We survey harbours and sheltered coast, and we build our own field equipment. We need a small uncrewed survey boat with a sensor mast, which works under radio control or by itself.

1. We will build 40 a year. Cost matters, but this is a mid-priced product, not a cheap one.
2. It carries 10 kg of survey instruments, reached from above, with power at hand and a way through the bottom for a sensor.
3. One charge gives 8 hours of survey at 3 knots, at a mean draw of 300 W. Our chargers are 48 V.
4. It can push with 400 N. The rudder turns 35 degrees each way, and from side to side within 2 seconds.
5. It is at most 3.0 m long and 0.9 m wide over everything, draws at most 0.4 m, and weighs at most 140 kg ready for sea.
6. The mast carries satellite positioning, a navigation lamp, and a panning camera at least 1.7 m above the water that turns 150 degrees to each side of ahead. It takes 250 N sideways at its top. One person can take it down with hand tools.
7. A crane lifts the boat on one hook, with snatches of 2 g. People shift the stern by hand with up to 550 N. It is towed by the bow at 500 N and tows gear at 400 N.
8. It lives in salt water and sun and knocks against quays. Exposed electrics are sealed to IP67. Flooded, it still floats.
9. A button on board and a radio command each stop propeller and steering, while radio, lamp and bilge pumps stay on.
10. The maker is a plastics and sheet-metal shop. It lays up no laminate, and its router takes pieces up to 1.4 m long.

---

**Energy and loads**

Eight hours at 300 W is 2.4 kWh. Two 48 V, 30 Ah batteries hold 2.88 kWh, which leaves a sixth in reserve. They weigh 30 kg, so they lie low in the hull and help stability.

The crane case is 140 kg at 2 g, or 2.75 kN. The other cases that shape the structure are 250 N at the masthead, 400 N of thrust, and 280 N sideways on the rudder.

**One hull in formed plastic**

A catamaran 0.9 m wide would have hulls about 0.3 m wide with a gap of 0.3 m. Each would hold one battery, and a bridge would have to carry the mast. That means two shells and probably two drives. A monohull takes both batteries side by side in a tray 318 mm wide.

Laminate is ruled out. Aluminium sheet of 3 mm weighs 8.1 kg/m2 and would lie in salt water beside bronze and stainless steel. ASA sheet with a mean wall of 7 mm weighs about 7.5 kg/m2, stands the sun and can be glued. At 40 boats a year, forming over a plug keeps the tooling simple. In return the topsides lean out by 1.3 to 3 degrees and the deck's skirt leans in by 3.3, so that both release.

The deck is too long for the router. It is formed as two halves of about 1.25 m, joined over printed straps. Foam fenders take the quay.

**A frame that lets the plastic grow**

The stringers are 1.94 m long. If the shell warms by 40 °C, ASA of that length grows about 7 mm and plywood hardly at all. The stringers are therefore 8 mm ASA, laser-cut. The four cross frames are 12 mm plywood, which is stiff and routes easily, and they stand on 3 mm of elastic adhesive.

The crane's three sling legs pull on eyes bolted through two of these frames. At 900, 900 and 1,500 N the legs lift 2.84 kN vertically, just over the case.

**Mast stepped below deck**

A mast bolted to the deck would bring about 370 N m into the skin. On a base 100 mm wide that is 3.7 kN of pull on 7 mm plastic. Instead, a 45 x 3 mm aluminium tube passes through the deck into two turned sockets about 230 mm apart, on plywood plates between two frames. The upper socket takes 250 x 1,824 / 230 = 2.0 kN sideways.

Where the tube leaves that socket, the moment is 250 x 1.58 = 395 N m. Over a section modulus of 3,900 mm3 this gives 101 MPa, well within the 240 MPa yield of drawn 6061-T6. Tapered PVC sleeves, rotationally moulded, cover the tube. Four thumb screws hold the mast and four plugs connect it. A rubber boot seals it to the deck, and its lower clip needs a screwdriver.

The camera turns inside a red resin head that passes radio and near infrared. Moving the camera takes far less than the pan servo's 0.5 N m.

**Propeller and shaft**

A perfect 200 mm disc at 2 kW gives about 640 N of static thrust, so 400 N asks for 63% of the ideal. A 160 mm propeller would need 73%, with less left for survey efficiency. The larger one stays. The skeg's sole lies 9 mm below its tips and guards them.

The motor gives 10 N m at 2,000 rpm, 18 N m at peak, and drives one to one through a jaw coupling rated at 17 N m, so the peak is for short bursts. At peak the 6 mm pin in the 16 mm shaft carries 18 / 0.016 = 1.1 kN on each shear plane. Thrust runs from the spindle's shoulder into two 6004 bearings, their housing, the cradle and the stringers. The cradle floats in wide bolt holes until the shaft turns freely, and is then set on poured resin.

The shaft runs in water-lubricated acetal bushes. A face seal closes the inner end, so no lip wears the shaft.

**Steering**

Servo horn and tiller both have 60 mm arms, so the ratio stays one to one. The load is taken as 12 N m. The servo is rated at 12 and peaks at 18. At 35 degrees the link's lever falls to 49 mm and it carries 245 N.

On the 16 mm stock, 280 N acts 102 mm below the lower bush. That gives 72 MPa in stainless steel 316, which yields at about 205. Rubber-sleeved posts stop the tiller at 38 degrees.

**Stopping, sealing and wiring**

The stop button and the radio's stop relay cut the propeller's contactor and the supply of the steering and pan servos. A separate fused branch keeps radio, lamp and two bilge pumps alive. Computer, radio, autopilot and our own distribution board sit in a sealed box under the payload shelf. The power gear sits behind the batteries.

The long cables and hoses run along both sides in rubber combs. The mast's leads run inside its tube. Hatches close on hollow sponge, squeezed from 6 to 4 mm, and glued battens keep the lids down between screws.

**Making the rest**

Brackets, trays and plates are laser-cut and bent, since that needs no special tool. Collar, aerial shelf and rudder blade are printed in PA12, because 40 or 80 a year don't pay for a mould. Motor, servos, batteries, pumps and aerials are bought.

**Building and servicing it**

The skeg with its stern tube is bolted through the keel first. The frame is slotted together outside the hull, with pumps and the two forward hoisting eyes on it, and lowered in. Shaft, drive, steering and tray follow while the boat is open. The deck is then bonded on. Batteries and electronics box go in last through the hatches, and the mast through its own hole. They come out the same way.

**Check against the brief**

- Payload: met, 10 kg on a drilled shelf under the fore hatch, with a 24 V socket and a blanked port in the bottom. At 2 g the shelf sees 196 x 256 / 4 / 260 = 48 MPa, and it yields at 160.
- Endurance: the energy is met, 2.88 against 2.4 kWh. Speed at 300 W is to be tested. The charging socket takes 60 V and 20 A; whether the 48 V chargers suit LiFePO4 is to be asked.
- Thrust of 400 N: to be tested.
- Rudder: met for travel, and 70 degrees at 45 degrees a second takes 1.6 s. At full load the servo has no margin on its continuous rating, even before friction. The rudder's real torque is to be worked out; near 12 N m it needs a stronger servo.
- Length and beam: met, about 2.67 m from towing eye to tow bracket, and 0.79 m over the fenders.
- Draught: about 0.35 m by estimate, to be tested afloat.
- Mass: estimated at 110 kg, or 120 kg with payload. The pieces added up come nearer to 136 kg with payload. That is only 4 kg inside the limit, so it is to be tested by weighing the first boat. If that is too heavy, the skeg's 12 mm steel must get thinner. It is also the ballast, so stability is then to be tested.
- Camera: 1.94 m above the estimated waterline and 170 degrees each way, so met. The view through the resin is to be tested. It sees near infrared only, and a cable post stands behind it. A fixed camera looks astern.
- Mast: satellite aerial and lamp are fitted. The tube holds at 101 MPa; the plywood round its sockets is to be tested. Removal with a hex key and a screwdriver is met.
- Hoisting: not shown yet. In a snatch the aft leg's 1,500 N would exceed an M10 eye's side rating of 115 kg, or 1.13 kN. At rest it carries half that pull. People work close to the hanging boat, so the aft eye is an M12, which is rated at 170 kg or 1.67 kN on a side wall. The forward two are the same, so that none can be mixed up. Balanced lengthwise under the hook, though, 2.75 kN puts 1,540 N on the aft leg. That leaves only 8% at its eye, and the pull grows if the boat balances further aft than estimated. It is to be worked out again from the first boat's weight and centre of gravity, the frames' plywood with it, and the hoist is then to be tested. Above 1.67 kN the aft eye must become an M16.
- Stern handle: the rod holds. Even with free ends, 550 N on a 122 mm span of 12 mm rod gives 99 MPa, against a yield of 205. The deck's skin round its plates is to be tested.
- Towing, 500 N and 400 N: to be tested.
- IP67: to be tested.
- Salt, sun and quays: zinc anodes, ASA and foam fenders are fitted. How long they last is to be tested.
- Flooded: 95 litres of foam lift about 94 kg beyond their own weight, and the ASA nearly floats by itself. To be tested.
- Stops: met by the circuit.
- Maker's limits: met for laminate, of which there is none, and for the deck, in halves of 1.25 m. The hull, at 2.49 m, is too long for the router and is trimmed by hand. The 1.94 m stringers need a laser that cuts ASA; whether the maker has one is to be asked.
- Cost: not costed; to be worked out before release.

Three weak spots stay open until the buyer has answered. The boat doesn't right itself from upside down, it trims slightly by the stern without payload, and it needs a cradle ashore.

design.py (build123d, millimetres) builds the pieces and their assembly, and ends with product, the parts list, where each made piece names the folder of its shop programs. Its other words: bodies: what moves as one, the first standing still; joins: how the copies of a body hold; joints: a tree, each at 0 in the pose drawn; flexible: thin and springy; loops: pins that close a linkage; cables: drawn only; order: each copy with the way it comes from, and how far; show: about six seconds of the product at work; yearly: how many are made in a year; spec: the ratings, loads, sizes and flows of such a product; turn: leaves its place by turning; drives: what moves each axis; tools: tool points with their payload; balances: it walks, flies, swims or balances; tolerances: datums, sizes and fits that matter, by piece. Part 1 of 5:

FILE: design.py
"""Uncrewed survey monohull with a sensor mast. Bow at x = 0, port side toward -y, the skeg's sole on z = 0."""
import math
from bisect import bisect
from functools import cache

from build123d import *


TRANSOM_X = 2490
WALL = 7  # the mean wall; a formed sheet is thicker where it first meets the plug
BOND, BUTT_BOND, FRAME_BOND = 0.15, 0.18, 0.08  # glue lines: on the shells, between their edges, under the frames
RIM_Z, RIM_FALL = 542, 2  # the plane in which hull and deck meet, behind the fender
FLARE = [(-30, 1.3), (0, 1.3), (300, 3), (2530, 3)]  # x, degrees by which the hull's topsides lean out
TUMBLEHOME, END_RAKE = 3.3, 3.5  # lean of the deck's skirt; of transom and nose
STEM_R, PROW_R, STERN_R = 17, 14, 22  # edges of the hull's stem, of the deck's nose, of step and transom
DECK_SEAM = 1243  # the deck is two halves, to fit the router
STRAP_X, STRAP_T = (1222, 1272), 3  # butt strap under that seam, from rim to rim
# Strap inside the seam of hull and deck, all round: how far it laps each, x of its ends and of its bends, its radii at stem, side and quarter
SEAM_T, SEAM_LAP, SEAM_ENDS, SEAM_R = 4, (16, 15), (8.2, 2483.6), (7, 500, 12)
SEAM_BENDS = (110, 290, 420, 540, 660, 780, 900, 1020, 1150, 1300, 1470, 1700, 1950, 2120, 2210)
STEP_TOP, STEP_FOOT_X, PLATFORM_Z = (2130, 638), 2225, 498
COVE_R, COVE_HALF = 3, 321  # at the step's foot
# x, half breadth at the rim
PLAN = [(-30, 11), (0, 21), (100, 56), (270, 119), (430, 174), (580, 220), (800, 276), (1000, 313), (1280, 342), (1620, 353), (1900, 354), (2130, 351), (2530, 337)]
# x, half width and height of the keel's flat
KEEL = [(-30, 21, 312), (0, 22, 296), (130, 25, 240), (300, 31, 202), (600, 42, 176), (900, 48, 170), (1400, 48, 170), (1600, 48, 177), (1750, 48, 192), (1830, 48, 202), (2214, 48, 250), (2246, 48, 254), (2340, 48, 260), (2530, 48, 260)]
CHINE = [(-30, 520), (0, 515), (300, 464), (600, 412), (960, 350), (1400, 318), (1800, 314), (2530, 326)]
# x, height of the sheer, half width and height of the shoulder's top, height of the ridge
CROWN = [(-30, 592, 7, 602, 603), (0, 592, 13, 606, 610), (100, 592, 33, 617, 637), (270, 592, 74, 639, 675), (540, 590, 150, 667, 722), (780, 589, 196, 678, 745),
         (930, 588, 214, 684, 753), (1040, 588, 226, 686, 744), (1140, 588, 244, 671, 713), (1260, 588, 268, 647, 675), (1400, 588, 280, 640, 665), (2130, 588, 288, 638, 663), (2530, 588, 280, 638, 663)]

# Hatches: front x and half width, back x and half width; their screws (x, y), mirrored about the keel
HATCHES = {"fore": (535, 132, 918, 200), "mid": (1048, 200, 1228, 225), "aft": (1265, 258, 1935, 258), "stern": (2255, 265, 2476, 265)}
HATCH_SCREWS = {"fore": [(600, 124), (860, 170)], "mid": [(1068, 0), (1140, 193), (1208, 0)], "aft": [(1295 + k * 203, 238) for k in range(4)], "stern": [(2285, 245), (2446, 245)]}
HATCH_T, HATCH_R, HATCH_LAP = 4, 28, 36
GASKET_W, GASKET_T, GASKET_GAP, BEDDED = 8, 6, 4, 0.03  # sponge: width, free, squeezed, and its adhesive
RIVET_NUT_D, RIVET_NUT_HEAD, RETAINER_T = 9, 1.5, 2.45
# Battens that keep the hatches down on their seals between the screws: x, half length; depth in the middle and at the ends
BATTENS = {"fore front": (582, 92), "fore back": (871, 145), "mid": (1140, 165),
           "aft front": (1310, 212), "aft second": (1498, 212), "aft third": (1701, 212), "aft back": (1888, 212), "stern": (2301, 220)}
STERN_BATTEN_PITCH, BATTEN_T, BATTEN_DEPTH = 129, 8, (42, 14)
HUMP_X, HUMP_TOP_X, HUMP_END_X, HUMP_Y, HUMP_Z, HUMP_HALF = 1300, 1425, 1468, -80, 714, 72
PULLS = [(1538, -60), (1870, -60)]

# Fenders: x, top, depth of the roll, how far it stands out. Their skirt guards the topsides down to the chine
FENDER = [(108, 592, 58, 15), (150, 592, 64, 34), (300, 591, 78, 44), (600, 589, 92, 47), (2110, 588, 94, 47), (2150, 580, 96, 47), (2205, 520, 86, 45), (2235, 499, 76, 44), (2270, 498, 74, 44), (2440, 498, 74, 44), (2484, 498, 74, 30)]
SKIRT_T, BEAD, LIP = 8, 12, 9  # a bead under the roll, and a lip above it

# Deck fittings
NOSE_HALF, NOSE_ANGLE, NOSE_WING, NOSE_R = 20.5, 19.5, 110, 10
PAD_T, PAD_Z, NOSE_T, NOSE_Z, EYE_Z, NOSE_SCREWS = 6, (496, 515, 603), 2, (553, 603), 577, (50, 88)
HOOK_X, HOOK_T, HOOK_LENGTH, HOOK_PILOT = 10, 20, 100, 26
EYE_SHANK, EYE_SLEEVE, EYE_HOLE, EYE_WASHER = 130, (12, 1.5, 115), 12.2, (8.4, 24, 2)  # the sleeve (across, wall, length) runs from nose plate to washer
HANDLE_SPAN, HANDLE_D, HANDLE_R, HANDLE_TOP, HANDLE_LEG = 122, 12, 18, 44, 30  # the span takes a gloved hand
HANDLE_PLATE, BEDDING = (160, 40, 3), 2
HANDLE_SLOT, HANDLE_HOLE = (14, 12.3), 13.5  # in plates and deck, with room for the scatter of the bent rod's span
OUTLET, OUTLET_SEAT, OUTLET_BOSS, OUTLET_STEM = (1872, 432), 0.7 * SKIRT_T, 24, 32
VENT, AFT_GNSS, WHIP, WHIP_TOP = (2022, -118), (2050, 115), (2035, -236), 1770
WHIP_SCREWS, GNSS_SCREWS = (50, 30), 30
STOP_AT, SOCKET_AT, STEP_HANDLE_Z = (-262, 548), (-135, 548), 575
ISOLATOR_AT, ISOLATOR_STUDS = (200, 548), (24, 18)
TOW_Z, TOW_WIDTH, TOW_HEIGHT, TOW_REACH, TOW_T, TOW_BOLTS, TOW_PIN = 373, 110, 114, 150, 3, (52, 76), (-22, 130)
DRAIN_Z = 296
SEAL_T, SEAL_GAP = 1.5, 1.2  # rubber washers under the fittings, free and squeezed

# Frame, slotted together. The stringers are of the shell's ASA and grow with it; the plywood frames, which don't, stand on elastic beds
PLY, SLOT, DOG_BONE = 12, 12.2, 3.3
FRAME_X = {"bow": 514, "fore": 906, "aft": 1044, "stern": 1956}
LAP_Z = {"bow": 345, "fore": 300, "aft": 295, "stern": 310}
STRINGER_Y, STRINGER_T, STRINGER_SLOT = 108, 8, 8.3
FLOOR_Z, MOTOR_BAY_Z, TRAY_Z = 370, 320, 290
FLOOR_EDGE = [(FRAME_X["bow"] + PLY, 135), (630, 152), (FRAME_X["fore"] - PLY, 152)]  # x, half width
STRINGER_END, MOTOR_BAY_X, TRAY_X = 2447, 1062, (1360, 1928)
# x of each pair of tabs, and their play along the boat: a floor is bonded only at the close pair, and lies free on the stringers
FLOOR_TABS, SHELF_TABS, TAB = {630: 2, 810: 0.2}, {2400: 0.2}, 60
STRINGER_BED, FRAME_BED = 3, 3
STRINGER_HOLES, STRINGER_HOLE_D, AIR_HOLE_Y = (700, 770, 840, 975, 2105, 2270, 2340), 50, 80
# y, width, bottom, top
WINDOWS = {"fore": [(0, 380, 398, 626), (0, 140, 235, 340)], "aft": [(0, 380, 398, 510), (0, 270, 450, 626), (0, 140, 235, 340)], "stern": [(-140, 160, 515, 618), (140, 160, 515, 618), (0, 140, 275, 355)]}
LIMBER, DRAIN_ARCH = (64, 36), (64, 104)
# The boat is hoisted on a sling of three legs, through the mid and aft hatches: (y, z) of the eyes on two frames, (x, z) of the crane's hook
HOIST_EYES, HOIST_HOOK = {"aft": [(-165, 560), (165, 560)], "stern": [(0, 575)]}, (1490, 1300)
HOIST_D, HOIST_SHANK, HOIST_HOLE, EYE_PLATE = 12, 40, 12.5, (50, 5)
HAND_HOLE, TRANSDUCER_X, SENSOR_PORT_X = (210, 130), 780, 690
LIMBER_X, POUR_Z = (880, 1018, 1400, 1985), 660
FOAM_Y, FOAM_TOP, FOAM_LENGTH, AFT_FOAM = (192, 276), 610, 740, (130, 600, 120)
CHANNEL_Y, COMB_X, COMB_WAYS = 176, (1480, 1740), {345: 20, 368: 5, 390: 6, 410: 8, 432: 16, 465: 8, 505: 7, 600: 5}  # height and size of each cable or hose

# Drive line; s runs aft along the shaft from the motor's face
MOTOR_X, MOTOR_Z, SHAFT_FALL = 1240, 254, 8
MOTOR_D, MOTOR_L, MOTOR_PCD, MOTOR_SPIGOT, MOTOR_SHAFT = 130, 150, 85, 70, 14  # IEC 71 B14 face
HUB_L, COUPLING_D, COUPLING_S = 25, 40, (30, 46)
BEARING_S, BEARING_W, BEARING_SEAL_S = 76, 12, 105
HOUSING_FLANGE = 10
# (radius, s) outside and inside
HOUSING_OUT = [(52.5, 0), (52.5, HOUSING_FLANGE), (32, HOUSING_FLANGE), (32, 112), (31, 113)]
HOUSING_IN = [(35.5, 0), (35.02, 0.5), (35.02, 3.5), (25, 3.5), (25, 72), (18.5, 72), (18.5, BEARING_S), (21, BEARING_S), (21, 112), (21.6, 113)]
CIRCLIP_S, CIRCLIP_GROOVE = 100, (44.5, 1.85)  # DIN 472
SPINDLE_OUT = [(6.5, 47), (6.99, 47.5), (6.99, 72), (9.5, 72), (10, 72.5), (10, 100), (13, 100), (13, 103), (14, 104), (14, 144), (13, 145)]
SPACER_S, SPACER_D = (71, BEARING_S), (20.1, 26)
SHAFT_D, SHAFT_S, SHAFT_PIN_S = 15.96, (115, 1065), 130
LEAD_IN, LEAD_IN_ANGLE, PIN_SINK = 3, 20, 1  # shaft ends and cross holes that pass the seals' lips, DIN 3760
KEY, KEY_DEPTH, KEY_L, PROP_KEY_S, SPINDLE_KEY_S = 5, 3, 20, 1045, 59  # DIN 6885
TUBE_D, TUBE_WALL, TUBE_S, WATER_HOLE_S = 30, 4, (310, 990), 915  # cold-drawn, EN ISO 1127 D4
BUSH_OUT, BUSH_BORE, BUSH_FLUTES = [(11.3, -60), (12.05, -58), (12.05, 0), (14, 0), (14, 3), (13, 4)], 16.25, (19, 3)
BUSH_GROOVE = (22, 4.15, -30)  # for the set screws: diameter, width, place
# Face seal: a collar on the shaft runs on a carbon ring, which a bellows on the stern tube presses against it
SEAL_FACE_S, SEAL_D, SEAL_ROTOR_L, SEAL_RING_L, SEAL_BORE = 240, 36, 18, 12, 18
BELLOWS_S, BELLOWS_FREE, BELLOWS_WALL, BELLOWS_FOLDS, FOLD, SEAL_CLIPS = (252, 356), 114, 3.5, (273, 286, 299), (13, 6), (258, 331, 349)  # fitted from, to; a fold's length and height
CLIP_W, CLIP_T, CLIP_WORM = 9, 0.7, 5.5  # hose clips, DIN 3017: the band, and how far outside it the screw lies
TUBE_VENT_AT = (1408, 560)  # the tube's air leaves just behind the seal, so that water stands up to its faces
SHAFT_ANODE_S, SHAFT_ANODE = 1002, (36, 20)
PROP_S, PROP_PITCH, PROP_BLADE = 1025, 170, [(14, 28, 8), (40, 54, 6), (65, 66, 4.5), (86, 50, 3), (100, 14, 2)]  # radius, chord, thickness
CRADLE_T, CRADLE_TOP, CRADLE_WING, CRADLE_BOLTS = 5, 62, 100, [(-45, 45), (-10, 82)]
CHOCK, CHOCK_AT, CRADLE_HOLE = (68, 68, 4), (-25, 62), 14  # the cradle floats 3 each way until the shaft has lined it up
KEEL_PLATE, KEEL_PLATE_X, KEEL_BOLTS, KEEL_SEAT = (360, 58, 8), 2030, (160, 34), 4
KEEL_PLATE_R, EDGE_BREAK = 12, 0.5  # the skeg flange's corners, and the chamfer on its cut edges
KEEL_SLEEVE, KEEL_HOLE = (12, 1.5, 52), 12.2  # across, wall, length: the bolts draw up metal to metal on any keel up to the sheet's 10 mm
KEEL_FLOOR_T, KEEL_FLOOR_FOOT = 25, [(28, 0), (42, 14), (100, 29)]
SKEG_T, SKEG_X, SKEG_SOLE, ANODE_AT = 12, (1790, 2205), (1930, 2190), (2080, 60)
COOLER, COOLER_X, COOLER_STEMS, COOLER_STEM = (290, 50, 12), 1262, [(130, 15), (130, -15), (-115, 0)], 26
COOLER_R, COOLER_PORT_HOLE, COOLER_STUD_HOLE = 14, 12.5, 14  # its corners; the ports place it, and the stud has room as the hull grows with heat
LOCK_WASHERS = {5: (5.4, 9, 2.2), 6: (6.5, 10.8, 2.2), 8: (8.7, 13.5, 2)}

# Steering
RUDDER_X, RUDDER_FOOT, RUDDER_TOP, RUDDER_PINS = 2400, 52, 252, (110, 140, 170)
RUDDER_CHORD, RUDDER_T = (96, 120), (22, 26)
STOCK_Z = (95, 420)
PORT_Z, PORT_OUT = 255, [(22, 0), (24, 2), (24, 3.5), (16, 3.5), (16, 29), (15, 30), (15, 144.5), (14.5, 145)]
PORT_IN = [(9.4, 0), (9, 0.4), (9, 129), (13, 129), (13, 144), (13.4, 145)]
PORT_THREAD, PORT_NUT, PORT_SEAT, PORT_HOLE, PORT_COLLAR = (32, 1.5, 11, 30), 8, 1.6, 32.5, 34  # thread: size, pitch, from, to; the bedding as squeezed; holes in hull and shelf
RUDDER_BUSH_BORE = 16.12
TILLER_Z, TILLER_T, TILLER_ARM, TILLER_NOSE, TILLER_W, TILLER_HUB = 402, 15, 60, 95, 18, 36
SERVO_Y, SERVO_CASE, SERVO_HOLES, HORN_T, HORN_PCD = 155, (100, 50, 76), (-85, 35), 10, 24
RUDDER_RANGE, RUDDER_STOP, STOP_RADIUS, STOP_POST, STOP_SLEEVE = 35, 38, 85, (18, 28), (24, 3.5)
SHELF_X, SHELF_Y, SHELF_HALF = (2290, STRINGER_END + STRINGER_T), 35, 170

# Batteries and power gear
BATTERY, BATTERY_X, BATTERY_Y = (380, 150, 170), 1620, 77
SHEET_T, TRAY_HALF, TRAY_SIDE, PANEL_TOP, STRAP_W, STRAP_FOOT = 3, 159, 44, 545, 40, 34
CUSHION, END_CUSHION, CUSHION_GAP = (360, 36, 6), 140, 4  # sponge over, beside and between the cases, free and squeezed: it takes up their 2 mm of tolerance
TRAY_NOTCH = (62, 136)  # over the shaft's pin and the cooler's stems
TRAY_WINDOW, TRAY_WINDOW_PITCH = (90, 130), 115
RAIL, RAIL_Y, RAIL_BOLTS, RAIL_BOLT_DROP, TRAY_SCREW = (30, 4, 510), 87, (-170, 0, 170), 18, 238
# length, width, height; place on the panel (y, z, turn)
POWER_GEAR = {"controller": ((130, 90, 44), (0, 370, 0)), "contactor": ((56, 50, 50), (-118, 482, 90)), "fuse": ((70, 30, 28), (-50, 482, 90)),
              "converter": ((80, 70, 32), (100, 482, 90)), "charge fuse": ((50, 24, 24), (-17, 482, 90)), "charge diode": ((50, 26, 24), (17, 482, 90)),
              "pump fuse": ((50, 20, 20), (47, 482, 90)), "converter fuse": ((50, 20, 20), (-79, 482, 90)), "coolant pump": ((60, 46, 44), (115, 365, 90))}
PUMP, PUMP_Y, PUMP_PORT = (100, 54, 56), 195, 36
FLOAT_X, STRAINER_X, STRAINER_SPLAY = 1338, 1365, 35  # at the bilge's low end; the switch opens 5 mm before the strainer draws air
HOSE_D, HOSE_TAIL = 12, 20  # bore of the bilge hoses; each tail takes two clips
ELBOW_THREAD, ELBOW_CENTRE, ELBOW_REACH, ELBOW_LEAN = 10, 19, 35, 30
LOOP_Y, LOOP_Z, LOOP_R, LOOP_LEG, LOOP_SCREWS, LOOP_FOOT = 279, 568, 38, 32, 40, 3

# Electronics box
BOX, BOX_X, BOX_LID, BOX_WALL, BOX_FEET, MOUNT_H = (250, 190, 85), 724, 25, 3, (274, 178), 20
LID_SCREWS, CHASSIS_SCREWS, CHASSIS, CHASSIS_Z = (232, 172), (212, 136), (232, 172), 8
GLAND_GRID = [(y, z) for z in (38, 67) for y in (-70, -42, -14, 14, 42, 70)]
BOARD, BOARD_AT, BOARD_HOLES, STANDOFF = (120, 94, 2), (35, 34), (110, 84), 10
MODULES = {"computer": ((94, 60, 32), (-40, -46)), "radio": ((52, 60, 28), (62, -46)), "autopilot": ((46, 70, 20), (-64, 32))}
PAYLOAD_SHELF, PAYLOAD_POSTS, PAYLOAD_POST, PAYLOAD_PITCH = (200, 280), (160, 256), (18, 140), 50
PLUG_L, SMA = 36, 6.35  # SMA: thread 1/4-36

MAST_X, CORE_D, CORE_WALL, CORE_TOP = 975, 45, 3, 2225  # drawn tube, EN 754-7
CORE_FIT, HEEL_SLOT, LEAD_HOLE = 45.5, (20, 86), 12  # bores that it slides in; the slot by which its leads leave; side holes that pass a 10 mm plug
PARTNER_Z, SOCKET_PCD, SOCKET_SCREW_Z = 650, 86, 24
SOCKET_OUT, SOCKET_IN = [(54, 0), (54, 8), (30, 8), (30, 37), (29, 38)], [(24.5, 0), (CORE_FIT / 2, 4), (CORE_FIT / 2, 34), (24.5, 38)]
SLEEVES, SLEEVE_WALL, SLEEVE_R = {"lower": (674, 1522, 48, 40), "upper": (1592, 2195, 35, 28)}, 3, 7  # foot, top, their radii
SLEEVE_GAP = 2  # above the upper sleeve, which grows in the sun
WEEP_D, WEEP_RISE = 5, 6  # spray that gets in there runs out aft, so far above the sleeve's foot
MAST_HOLE, PLUG_TOP = 104, 740
DECK_RING = [(54.5, 708), (55, 709), (55, 721), (60, 721), (60, 760)]  # (radius, z) of its spigot and flange
BOOT, BOOT_WALL = [(47.5, 682), (47.5, 694), (54.7, 706), (54.7, 721)], 2  # its inside, a little under sleeve and spigot
BOOT_CLIPS, DRIVER_HOLE = (688, 715), 16  # the lower clip is reached through the aft mast frame
COLLAR_R, COLLAR_Z, COLLAR_SPLIT, COLLAR_PCD, DISH_BORE = 111, 1508, 1536, 140, 82
DOME_D, DOME_Z, DOME_SEAT = 26, 1562, 93  # camera windows in the collar's shoulder, fore and aft
COLLAR_LEAD_Z, COLLAR_FORK, COMPASS_Y = 1533, 45, 54  # the collar's lead forks to compass and cameras
SHELF_Z, SHELF_REACH, PUCK_X, PUCK_D, PUCK_H, LENS_Z = 1153, 106, -76, 58, 28, 1151
SHELF_RING_H, SHELF_STRUT, SHELF_POD = 22, (10, 54), (32, 28)
SHELF_GAP = 1  # for adhesive; more than the moulded sleeve strays
HEAD, HEAD_R, HEAD_X, HEAD_WALL, HEAD_BASE_T = (142, 84, 148), 26, 1011, 3, 6
HEAD_SCREWS = [(-8, -35), (-8, 35), (56, -29), (56, 29)]
HEAD_GASKET_T, HEAD_GASKET = 2, 1.3  # sponge, free and squeezed
LAMP_X, STUB_X, BREATHER_AT = 972, 1058, (30, 25)
PAN_X, PAN_EARS, PAN_EAR_Z, PAN_TOP = 1030, (-14, 35), 28, 46
LEAD_POST, LEAD_POST_X = (4, 14, 110), 1076  # the head's leads climb it, behind the camera

UP = (Align.CENTER, Align.CENTER, Align.MIN)
DOWN = (Align.CENTER, Align.CENTER, Align.MAX)
FLIP = Rot(180, 0, 0)
SIDES = (-1, 1)
RIM = Pos(0, 0, RIM_Z) * Rot(0, RIM_FALL, 0)
SHAFT = Pos(MOTOR_X, 0, MOTOR_Z) * Rot(0, 90 + SHAFT_FALL, 0)
STEP_RAKE = math.degrees(math.atan2(STEP_FOOT_X - STEP_TOP[0], STEP_TOP[1] - PLATFORM_Z))


# ---------------------------------------------------------------- the boat's lines
def tan(degrees):
    return math.tan(math.radians(degrees))


def fair(rows, x):
    """The sizes at x, on fair curves through the rows."""
    k = min(max(bisect([r[0] for r in rows], x) - 1, 0), len(rows) - 2)
    rate = lambda j: [(v - u) / (rows[j + 1][0] - rows[j][0]) for u, v in zip(rows[j], rows[j + 1])]
    slope = lambda j: [2 * p * q / (p + q) if p * q > 0 else 0 for p, q in zip(rate(max(j - 1, 0)), rate(min(j, len(rows) - 2)))]
    h = rows[k + 1][0] - rows[k][0]
    t = (x - rows[k][0]) / h
    return [(1 + 2 * t) * (1 - t) ** 2 * a + t * (1 - t) ** 2 * h * p + t * t * (3 - 2 * t) * b + t * t * (t - 1) * h * q for a, b, p, q in zip(rows[k], rows[k + 1], slope(k), slope(k + 1))][1:]


def rim_z(x):
    return RIM_Z - x * tan(RIM_FALL)


def side_y(x, z):
    """Half breadth of the topsides."""
    rise = z - rim_z(x)
    return fair(PLAN, x)[0] - abs(rise) * tan(TUMBLEHOME if rise > 0 else fair(FLARE, x)[0])


def past_rim(x, rise):
    """The corner to which hull (rise > 0) or deck runs on past the rim, to be trimmed off."""
    return 2 * fair(PLAN, x)[0] - side_y(x, rim_z(x) - rise), rim_z(x) + rise, 0


def hull_lines(x):
    """Corners of the hull's section (y, z, length of the rounding), anticlockwise; it runs on past the rim."""
    (pad, keel), (chine,) = fair(KEEL, x), fair(CHINE, x)
    half = [(pad, keel, 22), (side_y(x, chine), chine, 22), past_rim(x, 40)]
    return [(-y, z, r) for y, z, r in half[::-1]] + half


def deck_lines(x):
    sheer, width, shoulder, ridge = fair(CROWN, x)
    half = [past_rim(x, -40), (side_y(x, sheer), sheer, 12), (width, shoulder, 14)]
    return half + [(0, ridge, 400)] + [(-y, z, r) for y, z, r in half[::-1]]


def platform_lines(x):
    half = [(y - 1.5, z, r) for y, z, r in (past_rim(x, -40), (side_y(x, PLATFORM_Z), PLATFORM_Z, 24))]
    return half + [(-y, z, r) for y, z, r in half[::-1]]


@cache
def rounded(lines, x):
    """A section as (point, tangent), each y + z j: its two ends, and start, middle and end of each rounding."""
    unit = lambda v: v / abs(v)
    corners = [complex(y, z) for y, z, r in lines(x)]
    spots = [(corners[0], unit(corners[1] - corners[0]))]
    for a, b, c, (y, z, r) in zip(corners, corners[1:], corners[2:], lines(x)[1:]):
        u, v = unit(b - a), unit(c - b)
        back = (r ** -8 + (0.48 * abs(b - a)) ** -8 + (0.48 * abs(c - b)) ** -8) ** (-1 / 8)
        spots += [(b - u * back, u), (b + (v - u) * back / (2 + abs(u + v)), unit(u + v)), (b + v * back, v)]
    return spots + [(corners[-1], unit(corners[-1] - corners[-2]))]


def skin(lines, x, k):
    """Point k of the section at x, and the skin's normal there."""
    p, t = rounded(lines, x)[k]
    run = rounded(lines, x + 0.5)[k][0] - rounded(lines, x - 0.5)[k][0]
    return Vector(x, p.real, p.imag), Vector(0, t.real, t.imag).cross(Vector(1, run.real, run.imag)).normalized()


def frame_wire(p):
    edges = [Edge.make_line(p[0], p[1])]
    for k in range(1, len(p) - 1, 3):
        edges += [Edge.make_three_point_arc(*p[k:k + 3]), Edge.make_line(p[k + 2], p[k + 3])]
    return Wire(edges + [Edge.make_line(p[-1], p[0])])


def lofted(lines, out, *ends):
    """The body that lies `out` beyond the skin. Each end is a plane (x, z, rake of its normal) and the radius of its edge."""
    spots, stations, faces = range(len(rounded(lines, 1000))), [], []
    for x0, z0, rake, edge in ends:
        way, xs, fan = Vector(1, 0, 0).rotate(Axis.Y, -rake), [], []
        for k in spots:
            x = x0
            for _ in range(12):
                p, n = skin(lines, x, k)
                x -= ((p - n * edge - Vector(x0, 0, z0)).dot(way) + edge) / way.X
            xs.append(x)
            fan.append(skin(lines, x, k))
        turned = lambda n, t: n.rotate(Axis((0, 0, 0), n.cross(way)), t / 6 * n.get_angle(way))
        wires = [frame_wire([p - n * edge + turned(n, t) * (edge + out) for p, n in fan]) for t in range(7)]
        faces += [*Shell.make_loft(wires).faces(), Face(wires[-1])]
        stations.append(xs)
    count = round((ends[1][0] - ends[0][0]) / 35)
    rows = [[skin(lines, a + (b - a) * i / count, k) for k, a, b in zip(spots, *stations)] for i in range(count + 1)]
    return Solid(Shell(faces + Shell.make_loft([frame_wire([p + n * out for p, n in row]) for row in rows]).faces())).fix()


@cache
def hull_body(out=0):
    return lofted(hull_lines, out, (0, RIM_Z, 180, STEM_R), (TRANSOM_X, rim_z(TRANSOM_X), -END_RAKE, STERN_R))


@cache
def deck_body(out=0):
    return lofted(deck_lines, out, (0, RIM_Z, 180 - END_RAKE, PROW_R), (*STEP_TOP, STEP_RAKE, STERN_R))


@cache
def platform_body(out=0):
    return lofted(platform_lines, out, (STEP_TOP[0], PLATFORM_Z, 180, PROW_R), (TRANSOM_X, PLATFORM_Z, 0, STERN_R))


def inner_section(lines, x, thick=0, bond=BOND):
    """The points of the shell's inside at x, for a square-edged panel of that thickness."""
    spots = [skin(lines, x, k) for k in range(len(rounded(lines, x)))]
    return [Vector(p.Y, p.Z) - Vector(n.Y, n.Z) * (WALL + bond + thick / 2 * abs(n.X)) / (1 - n.X ** 2) for p, n in spots]


def inner_rim(x):
    return fair(PLAN, x)[0] - (WALL + BOND) * math.hypot(1, fair(PLAN, x + 0.5)[0] - fair(PLAN, x - 0.5)[0])


# ---------------------------------------------------------------- places; a fitting's z points out of the face that it sits on
def facing(at, normal, along=(1, 0, 0)):
    normal = Vector(normal).normalized()
    return Plane(at, x_dir=Vector(along) - normal * normal.dot(Vector(along)), z_dir=normal).location


def seat(body, start, way):
    at, normal = min(body.find_intersection_points(Axis(start, way)), key=lambda hit: (hit[0] - Vector(start)).length)
    return facing(at, normal if normal.dot(Vector(way)) < 0 else -normal)


@cache
def on_deck(x, y):
    return Pos(x, y, PLATFORM_Z) if x > STEP_FOOT_X else seat(deck_body(), (x, y, 900), (0, 0, -1))


def on_step(y, z):
    return facing((STEP_FOOT_X - (z - PLATFORM_Z) * tan(STEP_RAKE), y, z), (1, 0, tan(STEP_RAKE)), (0, 1, 0))


def on_transom(z):
    return facing((TRANSOM_X + (z - rim_z(TRANSOM_X)) * tan(END_RAKE), 0, z), (1, 0, -tan(END_RAKE)), (0, 1, 0))


def on_shaft(s, turn=0):
    return SHAFT * Pos(0, 0, s) * Rot(0, 0, turn)


def lift(places, z):
    return [at * Pos(0, 0, z) for at in places]


def behind(places, z):
    return [at * Pos(0, 0, -z) * FLIP for at in places]


def grid(at, dx, dy, nx=2, ny=2):
    return [at * Pos(dx * (i - (nx - 1) / 2), dy * (j - (ny - 1) / 2)) for i in range(nx) for j in range(ny)]


def ring(at, d, count=4, start=45):
    return [at * Rot(0, 0, start + k * 360 / count) * Pos(d / 2, 0) for k in range(count)]


def hatch_screws(*names):
    return [on_deck(x, side * y) for name in names or HATCHES for x, y in HATCH_SCREWS[name] for side in (SIDES if y else (1,))]


@cache
def outlets():
    return [seat(hull_body(), (OUTLET[0], side * 900, OUTLET[1]), (0, -side, 0)) for side in SIDES]


def wing(side):
    """The inner face of the nose pad on that side, x aft along it."""
    return facing((1, side * NOSE_HALF, EYE_Z), (-tan(NOSE_ANGLE), side, 0))


def nose_screws():
    return [wing(side) * Pos(u, 0) for side in SIDES for u in NOSE_SCREWS]


def keel_place():
    """On the keel's straight run, z up into the boat."""
    z = lambda x: fair(KEEL, x)[1]
    return facing((KEEL_PLATE_X, 0, z(KEEL_PLATE_X)), (z(KEEL_PLATE_X) - z(KEEL_PLATE_X + 1), 0, 1))


def keel_floors():
    return grid(keel_place(), KEEL_BOLTS[0], 0, 3, 1)


@cache
def sensor_holes():
    """In the keel under the fore hatch: the sounder's, and one for a payload's."""
    return [seat(hull_body(), (x, 0, 0), (0, 0, 1)) for x in (TRANSDUCER_X, SENSOR_PORT_X)]


def elbows():
    """On the pumps' outlets, their tails up, and on the skin fittings, their tails leaning aft."""
    lean = (tan(ELBOW_LEAN), 0, 1)
    return ([facing((FRAME_X["stern"] - PLY / 2 - PUMP_PORT, side * (PUMP_Y + PUMP[1] / 2), OUTLET[1]), (0, -side, 0), (0, 0, 1)) for side in SIDES]
            + [facing(at.position, Plane(at).z_dir, lean) for at in lift(outlets(), OUTLET_SEAT - OUTLET_STEM + ELBOW_THREAD)])


def cradle_bolts():
    return [SHAFT * facing((u, side * (STRINGER_Y + STRINGER_T / 2), s), (0, side, 0)) for side in SIDES for u, s in CRADLE_BOLTS]


def rail_bolts():
    return [facing((BATTERY_X + u, side * (STRINGER_Y + STRINGER_T / 2), TRAY_Z - RAIL_BOLT_DROP), (0, side, 0)) for side in SIDES for u in RAIL_BOLTS]


def on_panel(name):
    y, z, turn = POWER_GEAR[name][1]
    return facing((TRAY_X[1] - SHEET_T, y, z), (-1, 0, 0), (0, 1, 0)) * Rot(0, 0, turn)


def ears(at, size):
    return grid(at, size[0] + 16, 0, 2, 1)


def panel_screws():
    return [ear for name, (size, _) in POWER_GEAR.items() for ear in ears(on_panel(name), size)]


def module_screws():
    return [ear for size, at in MODULES.values() for ear in ears(Pos(*at), size)]


def sleeve_r(name, z):
    foot, top, r0, r1 = SLEEVES[name]
    return r0 + (r1 - r0) * (z - foot) / (top - foot)


def radial(z, turn, r):
    """On the mast's side, in the mast's own coordinates."""
    return Rot(0, 0, turn) * facing((r, 0, z), (1, 0, 0), (0, 1, 0))


EYE = facing((1, 0, EYE_Z), (-1, 0, 0), (0, 0, 1))
ANODE = facing((ANODE_AT[0], SKEG_T / 2, ANODE_AT[1]), (0, 1, 0))
KEEL_COOLER = Pos(COOLER_X, 0, fair(KEEL, COOLER_X)[1]) * FLIP
COOLER_HOLES = [KEEL_COOLER * Pos(*at) for at in COOLER_STEMS]
MOTOR_PORTS = [facing((-MOTOR_D / 2 - 9, side * 22, -110), (-1, 0, 0), (0, 1, 0)) for side in SIDES]
CONTROLLER_PORTS = grid(Pos(0, 30, POWER_GEAR["controller"][0][2] + 8), 80, 0, 2, 1)
BUSHES = [Pos(0, 0, TUBE_S[1]), Pos(0, 0, TUBE_S[0]) * FLIP]
VENT_PORT = radial(SEAL_FACE_S + SEAL_RING_L / 2, 180, SEAL_D / 2)
SEAL_SCREWS = [radial(SEAL_FACE_S - SEAL_ROTOR_L + 6, turn, SEAL_D / 2) for turn in (135, 225)]
HANDLE = on_step(0, STEP_HANDLE_Z)
HANDLE_LEGS = grid(HANDLE, HANDLE_SPAN, 0, 2, 1)
HOISTS = [facing((FRAME_X[name] + end * PLY / 2, y, z), (end, 0, 0), (0, -y, HOIST_HOOK[1] - z)) for name, end in (("aft", 1), ("stern", -1)) for y, z in HOIST_EYES[name]]
PORT_FACE = Pos(RUDDER_X, 0, PORT_Z + PORT_OUT[2][1] + PORT_SEAT)  # the hull's outside
TUBE_VENT = facing((TUBE_VENT_AT[0], BOND - FOAM_Y[0], TUBE_VENT_AT[1]), (0, 1, 0), (0, 0, -1))
KEEL_FLOOR_TOP = KEEL_SLEEVE[2] - KEEL_SEAT
FLOAT, STRAINER = [Pos(x, 0, fair(KEEL, x)[1] + WALL) for x in (FLOAT_X, STRAINER_X)]
STRAINER_TAILS = [facing((0, side * 16, 12), (0, side * tan(STRAINER_SPLAY), 1)) * Pos(0, 0, HOSE_TAIL + 8) for side in SIDES]
STRAP_SCREW = BATTERY[0] / 2 + CUSHION_GAP + 22
TRAY_FIXINGS, STRAP_FIXINGS = [[Pos(BATTERY_X + end * u, side * RAIL_Y, TRAY_Z + SHEET_T) for side in SIDES for end in SIDES] for u in (TRAY_SCREW, STRAP_SCREW)]
PUMPS = [facing((FRAME_X["stern"] - PLY / 2, side * PUMP_Y, OUTLET[1]), (-1, 0, 0), (0, 0, side)) for side in SIDES]
PUMP_SCREWS = [ear for at in PUMPS for ear in ears(at, PUMP)]
LOOPS = [facing((FRAME_X["stern"] - PLY / 2, side * LOOP_Y, LOOP_Z), (-1, 0, 0), (0, -1, 0)) for side in SIDES]
LOOP_FIXINGS = [screw for at in LOOPS for screw in grid(at, LOOP_SCREWS, 0, 2, 1)]
DECKING = FLOOR_Z + PLY
BOX_MOUNTS = grid(Pos(BOX_X, 0, DECKING), *BOX_FEET)
IN_BOX = Pos(BOX_X, 0, DECKING + MOUNT_H)
ON_CHASSIS = IN_BOX * Pos(0, 0, CHASSIS_Z + SHEET_T)
SIDE_PORTS = [facing((0, side * BOX[1] / 2, GLAND_GRID[-1][1]), (0, side, 0)) for side in SIDES]
BACK_PORTS = [facing((BOX[0] / 2, y, z), (1, 0, 0), (0, 1, 0)) for y, z in GLAND_GRID]
HEAD_PORT, CAMERA_PORT, AERIAL_PORT, COLLAR_PORT = [at for at in BACK_PORTS if abs(at.position.Y) < CORE_D / 2]
GLANDS = [at for at in BACK_PORTS if abs(at.position.Y) > CORE_D / 2] + SIDE_PORTS[:1]
POSTS = grid(Pos(BOX_X, 0, DECKING), *PAYLOAD_POSTS)
PAYLOAD_Z = DECKING + PAYLOAD_POST[1]
MAST = Pos(MAST_X, 0, 0)
SOCKETS = [Pos(MAST_X, 0, DECKING) * Rot(0, 0, 90), Pos(MAST_X, 0, PARTNER_Z) * Rot(0, 0, 90) * FLIP]
SOCKET_SCREWS = [screw for at in SOCKETS for screw in ring(at, SOCKET_PCD)]
HEAD_SCREW_Z = CORE_TOP - 11
HEAD_Z = SLEEVES["upper"][1] + SLEEVE_GAP
DOMES = [radial(DOME_Z, turn, DOME_SEAT) for turn in (180, 0)]
SHELF_RING = math.ceil(sleeve_r("lower", SHELF_Z)) + 4
HEAD_AT = Pos(HEAD_X, 0, HEAD_Z)
HEAD_FLOOR = HEAD_Z + HEAD_BASE_T
HEAD_TOP = HEAD_FLOOR + HEAD_GASKET + HEAD[2]
PAN = Pos(PAN_X, 0, HEAD_FLOOR)
SERVO = Pos(RUDDER_X, SERVO_Y, DECKING)
SERVO_SCREWS = [SERVO * Pos(x, side * 15) for x in SERVO_HOLES for side in SIDES]
ARM_TOP, BALL_W = TILLER_Z + TILLER_T, 9
LINK_PINS = [Pos(RUDDER_X - TILLER_ARM, y, ARM_TOP) for y in (0, SERVO_Y)]
LINK_Z = ARM_TOP + 1.6 + BALL_W / 2
STOP_TURN = RUDDER_STOP + math.degrees(math.asin((STOP_SLEEVE[0] + TILLER_W) / 2 / STOP_RADIUS))
STOPS = [Pos(RUDDER_X, 0, DECKING) * Rot(0, 0, side * STOP_TURN) * Pos(-STOP_RADIUS, 0) for side in SIDES]
TEE_NUTS = BOX_MOUNTS + SOCKET_SCREWS + PUMP_SCREWS + SERVO_SCREWS + STOPS


# ---------------------------------------------------------------- sketches and cutters that several pieces use
def half_section(outside, inside=None):
    """A turned profile from (radius, z) points, both lists in rising z."""
    with BuildSketch(Plane.XZ) as section:
        Polygon(*outside, *(inside or [(0, outside[0][1]), (0, outside[-1][1])])[::-1], align=None)
    return section.sketch


def band(points, t, r, plane=Plane.XY):
    """The section of a sheet t thick that is bent along a middle line, to an inside radius r or to one for each bend."""
    p = [complex(*q) for q in points]
    ways = [(b - a) / abs(b - a) for a, b in zip(p, p[1:])]
    out = [1j * t * (u + v) / abs(u + v) ** 2 for u, v in zip(ways[:1] + ways, ways + ways[-1:])]
    with BuildSketch(plane) as section:
        Polygon(*[(q.real, q.imag) for q in [a - o for a, o in zip(p, out)] + [a + o for a, o in zip(p, out)][::-1]], align=None)
        for a, o, u, v, bend in zip(p[1:], out[1:], ways, ways[1:], r if isinstance(r, list) else [r] * len(p)):
            inner = o if (v / u).imag > 0 else -o
            for q, radius in ((a + inner, bend), (a - inner, bend + t)):
                fillet(vertices().sort_by_distance((q.real, q.imag))[0], radius)
    return section.sketch


def drills(holes, reach=12):
    """Cutters for holes (places, diameter), each through the wall at its place."""
    return [Solid.make_cylinder(d / 2, 2 * reach, Plane(at * Pos(0, 0, -reach))) for places, d in holes for at in places]


PITCH = {3: 0.5, 4: 0.7, 5: 0.8, 6: 1, 8: 1.25, PORT_THREAD[0]: PORT_THREAD[1]}


def tapped(at, d, depth):
    """Cutters for a blind thread and the core hole under it."""
    return [Solid.make_cylinder(r, length, Plane(at * FLIP)) for r, length in ((d / 2, depth), (round(d - PITCH[d], 1) / 2, depth + 3 * PITCH[d]))]


def relieved(outline):
    """The outline with a dog-bone in each inside corner, where the router's cutter can't reach."""
    face, spots = outline.face(), []
    for corner in face.vertices():
        a, b = [e % 0 if (e @ 0 - Vector(corner)).length < 0.01 else -(e % 1) for e in face.edges() if corner in e.vertices()]
        if a.dot(b) > -0.5 and not face.is_inside(Vector(corner) + a + b):
            spots.append(Vector(corner) + (a + b).normalized() * (DOG_BONE - 0.1))
    with BuildSketch() as cut:
        add(face)
        with Locations(*spots):
            Circle(DOG_BONE, mode=Mode.SUBTRACT)
    return cut.sketch


def keyway(s, d, length=KEY_L):
    """The seat of a key on the -x side of a shaft along z."""
    with BuildPart() as seat_:
        with BuildSketch(Plane.YZ.offset(KEY_DEPTH - d / 2)):
            with Locations((0, s)):
                SlotOverall(length, KEY, rotation=90)
        extrude(amount=-KEY)
    return seat_.part


def plate(length, width, t, r, holes, d):
    with BuildPart() as flat:
        with BuildSketch():
            RectangleRounded(length, width, r)
            with Locations(*holes):
                Circle(d / 2, mode=Mode.SUBTRACT)
        extrude(amount=t)
    return flat.part


def turned(outside, inside=None):
    with BuildPart() as piece:
        revolve(half_section(outside, inside), Axis.Z)
    return piece.part


# ---------------------------------------------------------------- hull, deck, hatches and fenders
def below_rim():
    return Solid.make_box(3000, 1000, 600, Plane(RIM * Pos(-100, -500, -600)))


def hull_holes():
    return [([Pos(RUDDER_X, 0, fair(KEEL, RUDDER_X)[1]) * FLIP], PORT_HOLE), (sensor_holes(), 20.5), (behind(grid(keel_place(), *KEEL_BOLTS, 3, 2), 0), KEEL_HOLE),
            (outlets() + [on_transom(DRAIN_Z)], 16.5), (grid(on_transom(TOW_Z), *TOW_BOLTS), 9), (COOLER_HOLES[:2], COOLER_PORT_HOLE), (COOLER_HOLES[2:], COOLER_STUD_HOLE)]


TUBE_HOLE = (36, 360, 570)  # diameter, from s, to s


def tube_way(d):
    return Solid.make_cylinder(d / 2, TUBE_HOLE[2] - TUBE_HOLE[1], Plane(on_shaft(TUBE_HOLE[1])))


@cache
def make_hull():
    with BuildPart() as hull:
        add(hull_body())
        add(below_rim(), mode=Mode.INTERSECT)
        add(hull_body(-WALL), mode=Mode.SUBTRACT)
        add(drills(hull_holes()) + [tube_way(TUBE_HOLE[0])], mode=Mode.SUBTRACT)
    return hull.part


def make_tube_sealant():
    """An elastic joint, as the skeg and not the hole places the stern tube"""
    with BuildPart() as joint:
        add(tube_way(TUBE_HOLE[0]))
        add(hull_body(), mode=Mode.INTERSECT)
        add([hull_body(-WALL), tube_way(TUBE_D)], mode=Mode.SUBTRACT)
    return joint.part


def seam_line():
    """The middle of the starboard seam strap, in the rim's plane. The platform's skirt is the narrower."""
    (low, high), front, back = SEAM_LAP, SEAM_ENDS[0] + SEAM_T / 2, SEAM_ENDS[1] - SEAM_T / 2
    lean = lambda x: (high - 1) * tan(TUMBLEHOME) + 2.3 * (x > STEP_TOP[0])
    return [(front, BOND), *[(x, inner_rim(x - low * tan(RIM_FALL)) - lean(x) - SEAM_T / 2) for x in (front, *SEAM_BENDS, back)], (back, BOND)]


@cache
def make_seam_strap():
    """Bonded into the hull, it pilots the deck and laps both. Bent hot at stem and quarter, it springs to the side's curve, here a row of bends"""
    stem, side, quarter = SEAM_R
    with BuildPart() as strap:
        extrude(band(seam_line(), SEAM_T, [stem, *[side] * len(SEAM_BENDS), quarter]), sum(SEAM_LAP) / 2, both=True)
    return strap.part


def hatch_outline(name, inset=0):
    x0, y0, x1, y1 = HATCHES[name]
    with BuildSketch(Plane.XY.offset(PLATFORM_Z - 20 if name == "stern" else 600)) as outline:
        Polygon((x0, -y0), (x1, -y1), (x1, y1), (x0, y0), align=None)
        if inset:
            offset(amount=-inset, kind=Kind.INTERSECTION)
        fillet(vertices(), max(HATCH_R - inset, 12))
    return outline.sketch


def opening(name):
    """The outline of a hatch's opening or the mast's, in the deck and parallel to the rim."""
    x = MAST_X if name == "mast" else (HATCHES[name][0] + HATCHES[name][2]) / 2
    outline = Face(Wire.make_circle(MAST_HOLE / 2, Plane((x, 0, 0)))) if name == "mast" else hatch_outline(name, HATCH_LAP)
    return outline.face().moved(Pos(x, 0, round(on_deck(x, MAST_HOLE / 2).position.Z)) * Rot(0, RIM_FALL, 0) * Pos(-x, 0, -outline.bounding_box().min.Z))


def fore_deck_holes():
    return [(hatch_screws("fore", "mid"), RIVET_NUT_D), (lift([EYE], -3), EYE_HOLE), (lift(nose_screws(), -2), 4.5)]


def aft_deck_holes():
    return [(hatch_screws("aft", "stern"), RIVET_NUT_D), (HANDLE_LEGS, HANDLE_HOLE), ([on_deck(*VENT)], 46), (grid(on_deck(*WHIP), *WHIP_SCREWS), 5.5), ([on_deck(*WHIP), on_deck(*AFT_GNSS)], 8),
            (grid(on_deck(*AFT_GNSS), 0, GNSS_SCREWS, 1, 2), 4.5), ([on_step(*at) for at in (STOP_AT, SOCKET_AT, ISOLATOR_AT)], 22.5)]


@cache
def make_fore_deck():
    with BuildPart() as deck:
        add(deck_body())
        add(Solid.make_box(DECK_SEAM + 50 - BUTT_BOND, 1000, 400, Plane(RIM * Pos(-50, -500, BUTT_BOND))), mode=Mode.INTERSECT)
        add(deck_body(-WALL), mode=Mode.SUBTRACT)
        for name in ("fore", "mid", "mast"):
            extrude(opening(name), 70, both=True, mode=Mode.SUBTRACT)
        add(drills(fore_deck_holes(), 9), mode=Mode.SUBTRACT)
    return deck.part


@cache
def make_aft_deck():
    with BuildPart() as deck:
        add([deck_body(), platform_body()])
        with BuildSketch(Plane.XZ):
            Polygon((STEP_FOOT_X + 8, PLATFORM_Z), (STEP_FOOT_X, PLATFORM_Z), (STEP_FOOT_X - 8 * tan(STEP_RAKE), PLATFORM_Z + 8), (STEP_FOOT_X - 8, PLATFORM_Z + 6), (STEP_FOOT_X, PLATFORM_Z - 3), align=None)
            fillet(vertices().sort_by_distance((STEP_FOOT_X, PLATFORM_Z))[0], COVE_R)
        extrude(amount=COVE_HALF, both=True)
        add(Solid.make_box(1400, 1000, 400, Plane(RIM * Pos(DECK_SEAM, -500, BUTT_BOND))), mode=Mode.INTERSECT)
        add([deck_body(-WALL), platform_body(-WALL)], mode=Mode.SUBTRACT)
        for name in ("aft", "stern"):
            extrude(opening(name), 30, both=True, mode=Mode.SUBTRACT)
        add(drills(aft_deck_holes(), 9), mode=Mode.SUBTRACT)
    return deck.part


@cache
def make_starboard_butt_strap():
    with BuildPart() as strap:
        add(deck_body(-WALL - BOND))
        add(Solid.make_box(STRAP_X[1] - STRAP_X[0], 400, 300, Plane((STRAP_X[0], BOND, math.ceil(rim_z(STRAP_X[0])) + SEAM_LAP[1]))), mode=Mode.INTERSECT)
        add(deck_body(-WALL - STRAP_T), mode=Mode.SUBTRACT)
    return strap.part


def make_port_butt_strap():
    with BuildPart() as strap:
        add(make_starboard_butt_strap().mirror(Plane.XZ))
    return strap.part


def hump(out):
    """The wedge on the aft hatch; out = 0 is its outer skin."""
    with BuildPart() as wedge:
        with BuildSketch(Plane.XZ):
            Polygon((HUMP_X - 75, HUMP_Z - 88), (HUMP_END_X + 26, HUMP_Z - 88), (HUMP_END_X, HUMP_Z), (HUMP_TOP_X, HUMP_Z), align=None)
        extrude(amount=300, both=True)
        with BuildSketch(Plane.YZ):
            with Locations((HUMP_Y, HUMP_Z - 45)):
                Trapezoid(2 * HUMP_HALF + 110, 110, 62)
        extrude(amount=2000, mode=Mode.INTERSECT)
        if out:
            offset(amount=out, kind=Kind.INTERSECTION)
        fillet(edges().group_by(lambda e: e.center().Z > HUMP_Z - 70)[-1], 14 + out)
    return wedge.part


def hatch_holes(name):
    return [(lift(hatch_screws(name), GASKET_GAP + HATCH_T), 7)] + [(lift([on_deck(*at) for at in PULLS], GASKET_GAP + HATCH_T), 6.5)] * (name == "aft")


def formed_hatch(name):
    with BuildPart() as hatch:
        add(deck_body(GASKET_GAP + HATCH_T))
        if name == "aft":
            add(hump(0))
        extrude(hatch_outline(name), 200, mode=Mode.INTERSECT)
        add(deck_body(GASKET_GAP), mode=Mode.SUBTRACT)
        if name == "aft":
            add(hump(-HATCH_T), mode=Mode.SUBTRACT)
        add(drills(hatch_holes(name)), mode=Mode.SUBTRACT)
    return hatch.part


def make_fore_hatch():
    return formed_hatch("fore")


def make_mid_hatch():
    return formed_hatch("mid")


def make_aft_hatch():
    return formed_hatch("aft")


def make_stern_hatch():
    with BuildPart() as hatch:
        extrude(hatch_outline("stern").moved(Pos(0, 0, 20 + GASKET_GAP)), HATCH_T)
        add(drills(hatch_holes("stern")), mode=Mode.SUBTRACT)
    return hatch.part


def make_hatch_seal(name):
    """A soft hollow strip, joined to a ring inboard of the screws; its hollow is left off"""
    outside, inside = [hatch_outline(name, HATCH_LAP - 1 - width) for width in (GASKET_W, 0)]
    with BuildPart() as seal:
        if name == "stern":
            extrude(outside.moved(Pos(0, 0, 20 - BEDDED)), GASKET_T)
        else:
            add(deck_body(GASKET_T - BEDDED))
            extrude(outside, 200, mode=Mode.INTERSECT)
            add(deck_body(-BEDDED), mode=Mode.SUBTRACT)
        extrude(inside, 200, mode=Mode.SUBTRACT)
    return seal.part


def batten_place(name, dx=0):
    return on_deck(BATTENS[name][0] + dx, 0) * Plane.YZ.location


def batten(name):
    """Its x lies across the boat, and its y is square to the hatch."""
    at, half = batten_place(name), BATTENS[name][1]
    under = lambda y, z: (at.inverse() * seat(deck_body(GASKET_GAP), (at * Pos(y, 30, z)).position, -Plane(at).y_dir)).position.Y
    top = [(y, (GASKET_GAP if name == "stern" else min(under(abs(y), side * BATTEN_T / 2) for side in SIDES)) - BOND) for y in (half * k / 5 for k in range(-5, 6))]
    bottom = [(y, z - BATTEN_DEPTH[0] + (BATTEN_DEPTH[0] - BATTEN_DEPTH[1]) * (y / half) ** 2) for y, z in top]
    with BuildPart() as rib:
        with BuildSketch():
            with BuildLine():
                Spline(*top)
                Spline(*bottom)
                Line(top[0], bottom[0])
                Line(top[-1], bottom[-1])
            make_face()
        extrude(amount=BATTEN_T / 2, both=True)
    return rib.part

def make_fore_front_batten():
    return batten("fore front")


def make_fore_back_batten():
    return batten("fore back")


def make_mid_batten():
    return batten("mid")


def make_aft_front_batten():
    return batten("aft front")


def make_aft_second_batten():
    return batten("aft second")


def make_aft_third_batten():
    return batten("aft third")


def make_aft_back_batten():
    return batten("aft back")


@cache
def make_stern_batten():
    return batten("stern")


PULL_OUT = [(2.4, -16), (3, -15.4), (3, 0), (9, 0), (9, 3), (17, 5), (17, 7), (15, 9)]


@cache
def make_hatch_pull():
    return turned(PULL_OUT)


def fender_back():
    """The boat's starboard side as the fender's mould has it."""
    rows = [(x, [(side_y(x, 250), 250), (side_y(x, rim_z(x)), rim_z(x)), (side_y(x, 650), 650), (-40, 650), (-40, 250)]) for x in range(40, 2570, 60)]
    return Solid.make_loft([Wire.make_polygon([(x, y, z) for y, z in points]) for x, points in rows])


def fender_front():
    wires = []
    for k in range(121):
        x = FENDER[0][0] + (FENDER[-1][0] - FENDER[0][0]) * k / 120
        (top, depth, stand), (chine,) = fair(FENDER, x), fair(CHINE, x)
        at = lambda out, z: (x, side_y(x, z) + out, z)
        low = top - depth
        skirt = Wire.make_polygon([at(SKIRT_T, top), at(-20, top + 1), at(-20, chine - 1), at(SKIRT_T, chine), at(SKIRT_T, low - BEAD)], close=False)
        bead = Edge.make_three_point_arc(at(SKIRT_T, low - BEAD), at(SKIRT_T + 4, low - BEAD / 2), at(SKIRT_T, low))
        roll = Edge.make_three_point_arc(at(SKIRT_T, low), at(min(stand, SKIRT_T + 0.45 * (depth - LIP)), (low + top - LIP) / 2), at(SKIRT_T, top - LIP))
        lip = Edge.make_three_point_arc(at(SKIRT_T, top - LIP), at(SKIRT_T + 2, top - LIP / 2), at(SKIRT_T, top))
        wires.append(Wire([*skirt.edges(), bead, *(roll.trim(j / 16, (j + 1) / 16) for j in range(16)), lip]))
    return Solid.make_loft(wires)


def outlet_pin():
    return Solid.make_cone(OUTLET_BOSS / 2, OUTLET_BOSS / 2 + 3, 40, Plane(outlets()[1].position - Vector(0, 10, 0), z_dir=(0, 1, 0)))


@cache
def make_starboard_fender():
    with BuildPart() as fender:
        add(fender_front())
        add([fender_back(), outlet_pin()], mode=Mode.SUBTRACT)
    return fender.part


def make_port_fender():
    with BuildPart() as fender:
        add(make_starboard_fender().mirror(Plane.XZ))
    return fender.part


# ---------------------------------------------------------------- deck hardware
def nose_band(out, t):
    """A sheet that wraps the stem, `out` from the pad's inner face."""
    mid = out + t / 2
    corner = Vector(1 - mid, NOSE_HALF + mid * tan(45 - NOSE_ANGLE / 2))
    end = (wing(1) * Pos(NOSE_WING, 0, mid)).position
    return band([(end.X, -end.Y), (corner.X, -corner.Y), (corner.X, corner.Y), (end.X, end.Y)], t, NOSE_R + out)


def nose_holes(eye):
    return [([EYE], eye), (nose_screws(), 4.5)]


def make_nose_pad():
    low, stem, top = PAD_Z
    with BuildPart() as pad:
        extrude(nose_band(0, PAD_T).moved(Pos(0, 0, low)), top - low)
        with Locations((0, 0, stem)):
            Box(400, 400, 100, align=DOWN, mode=Mode.SUBTRACT)
        for side in SIDES:
            with BuildSketch(Plane(wing(side))):
                Polygon(*[(u, side * (EYE_Z - z)) for u, z in ((12, stem), (NOSE_WING, low), (NOSE_WING, stem))][::-side], align=None)
            extrude(amount=PAD_T)
        add(drills(nose_holes(EYE_HOLE)), mode=Mode.SUBTRACT)
    return pad.part


def make_nose_plate():
    with BuildPart() as guard:
        extrude(nose_band(PAD_T, NOSE_T).moved(Pos(0, 0, NOSE_Z[0])), NOSE_Z[1] - NOSE_Z[0])
        add(drills(nose_holes(8.5)), mode=Mode.SUBTRACT)
    return guard.part


def make_breasthook():
    """The block inside the nose that the eye is bolted through and the guard is screwed to"""
    edge = [(x, seat(deck_body(-WALL), (x, 200, EYE_Z + HOOK_T / 2), (0, -1, 0)).position.Y - 0.1) for x in range(HOOK_X + 4, HOOK_X + HOOK_LENGTH + 1, 24)]
    with BuildPart() as hook:
        with BuildSketch(Plane.XY.offset(EYE_Z - HOOK_T / 2)):
            with BuildLine():
                Polyline((HOOK_X, 0), (HOOK_X, edge[0][1] - 5), edge[0])
                Spline(*edge)
                Line(edge[-1], (edge[-1][0], 0))
                mirror(about=Plane.XZ)
            make_face()
        extrude(amount=HOOK_T)
        add(drills([([EYE], EYE_HOLE)], EYE_SHANK) + drills([(nose_screws(), 3.4)], HOOK_PILOT), mode=Mode.SUBTRACT)
    return hook.part


def make_eye_sleeve():
    """Bonded through pad, stem and breasthook, so that the eye's nut draws up metal to metal"""
    d, wall, length = EYE_SLEEVE
    return make_ring(d - 2 * wall, d, length)


def make_lifting_handle():
    """Welded into its outer plate, so that the full rod and not the thread is bent."""
    with BuildPart() as handle:
        with BuildLine(Plane.XZ) as path:
            FilletPolyline((-HANDLE_SPAN / 2, -HANDLE_LEG), (-HANDLE_SPAN / 2, HANDLE_TOP), (HANDLE_SPAN / 2, HANDLE_TOP), (HANDLE_SPAN / 2, -HANDLE_LEG), radius=HANDLE_R)
        with BuildSketch(Plane((-HANDLE_SPAN / 2, 0, -HANDLE_LEG))):
            Circle(HANDLE_D / 2)
        sweep(path=path.line)
    return handle.part


@cache
def make_handle_plate():
    with BuildPart() as flat:
        with BuildSketch():
            RectangleRounded(*HANDLE_PLATE[:2], 10)
            with GridLocations(HANDLE_SPAN, 0, 2, 1):
                SlotOverall(*HANDLE_SLOT, mode=Mode.SUBTRACT)
        extrude(amount=HANDLE_PLATE[2])
    return flat.part


@cache
def make_handle_bedding():
    return plate(*HANDLE_PLATE[:2], BEDDING, 10, grid(Pos(), HANDLE_SPAN, 0, 2, 1), HANDLE_HOLE)
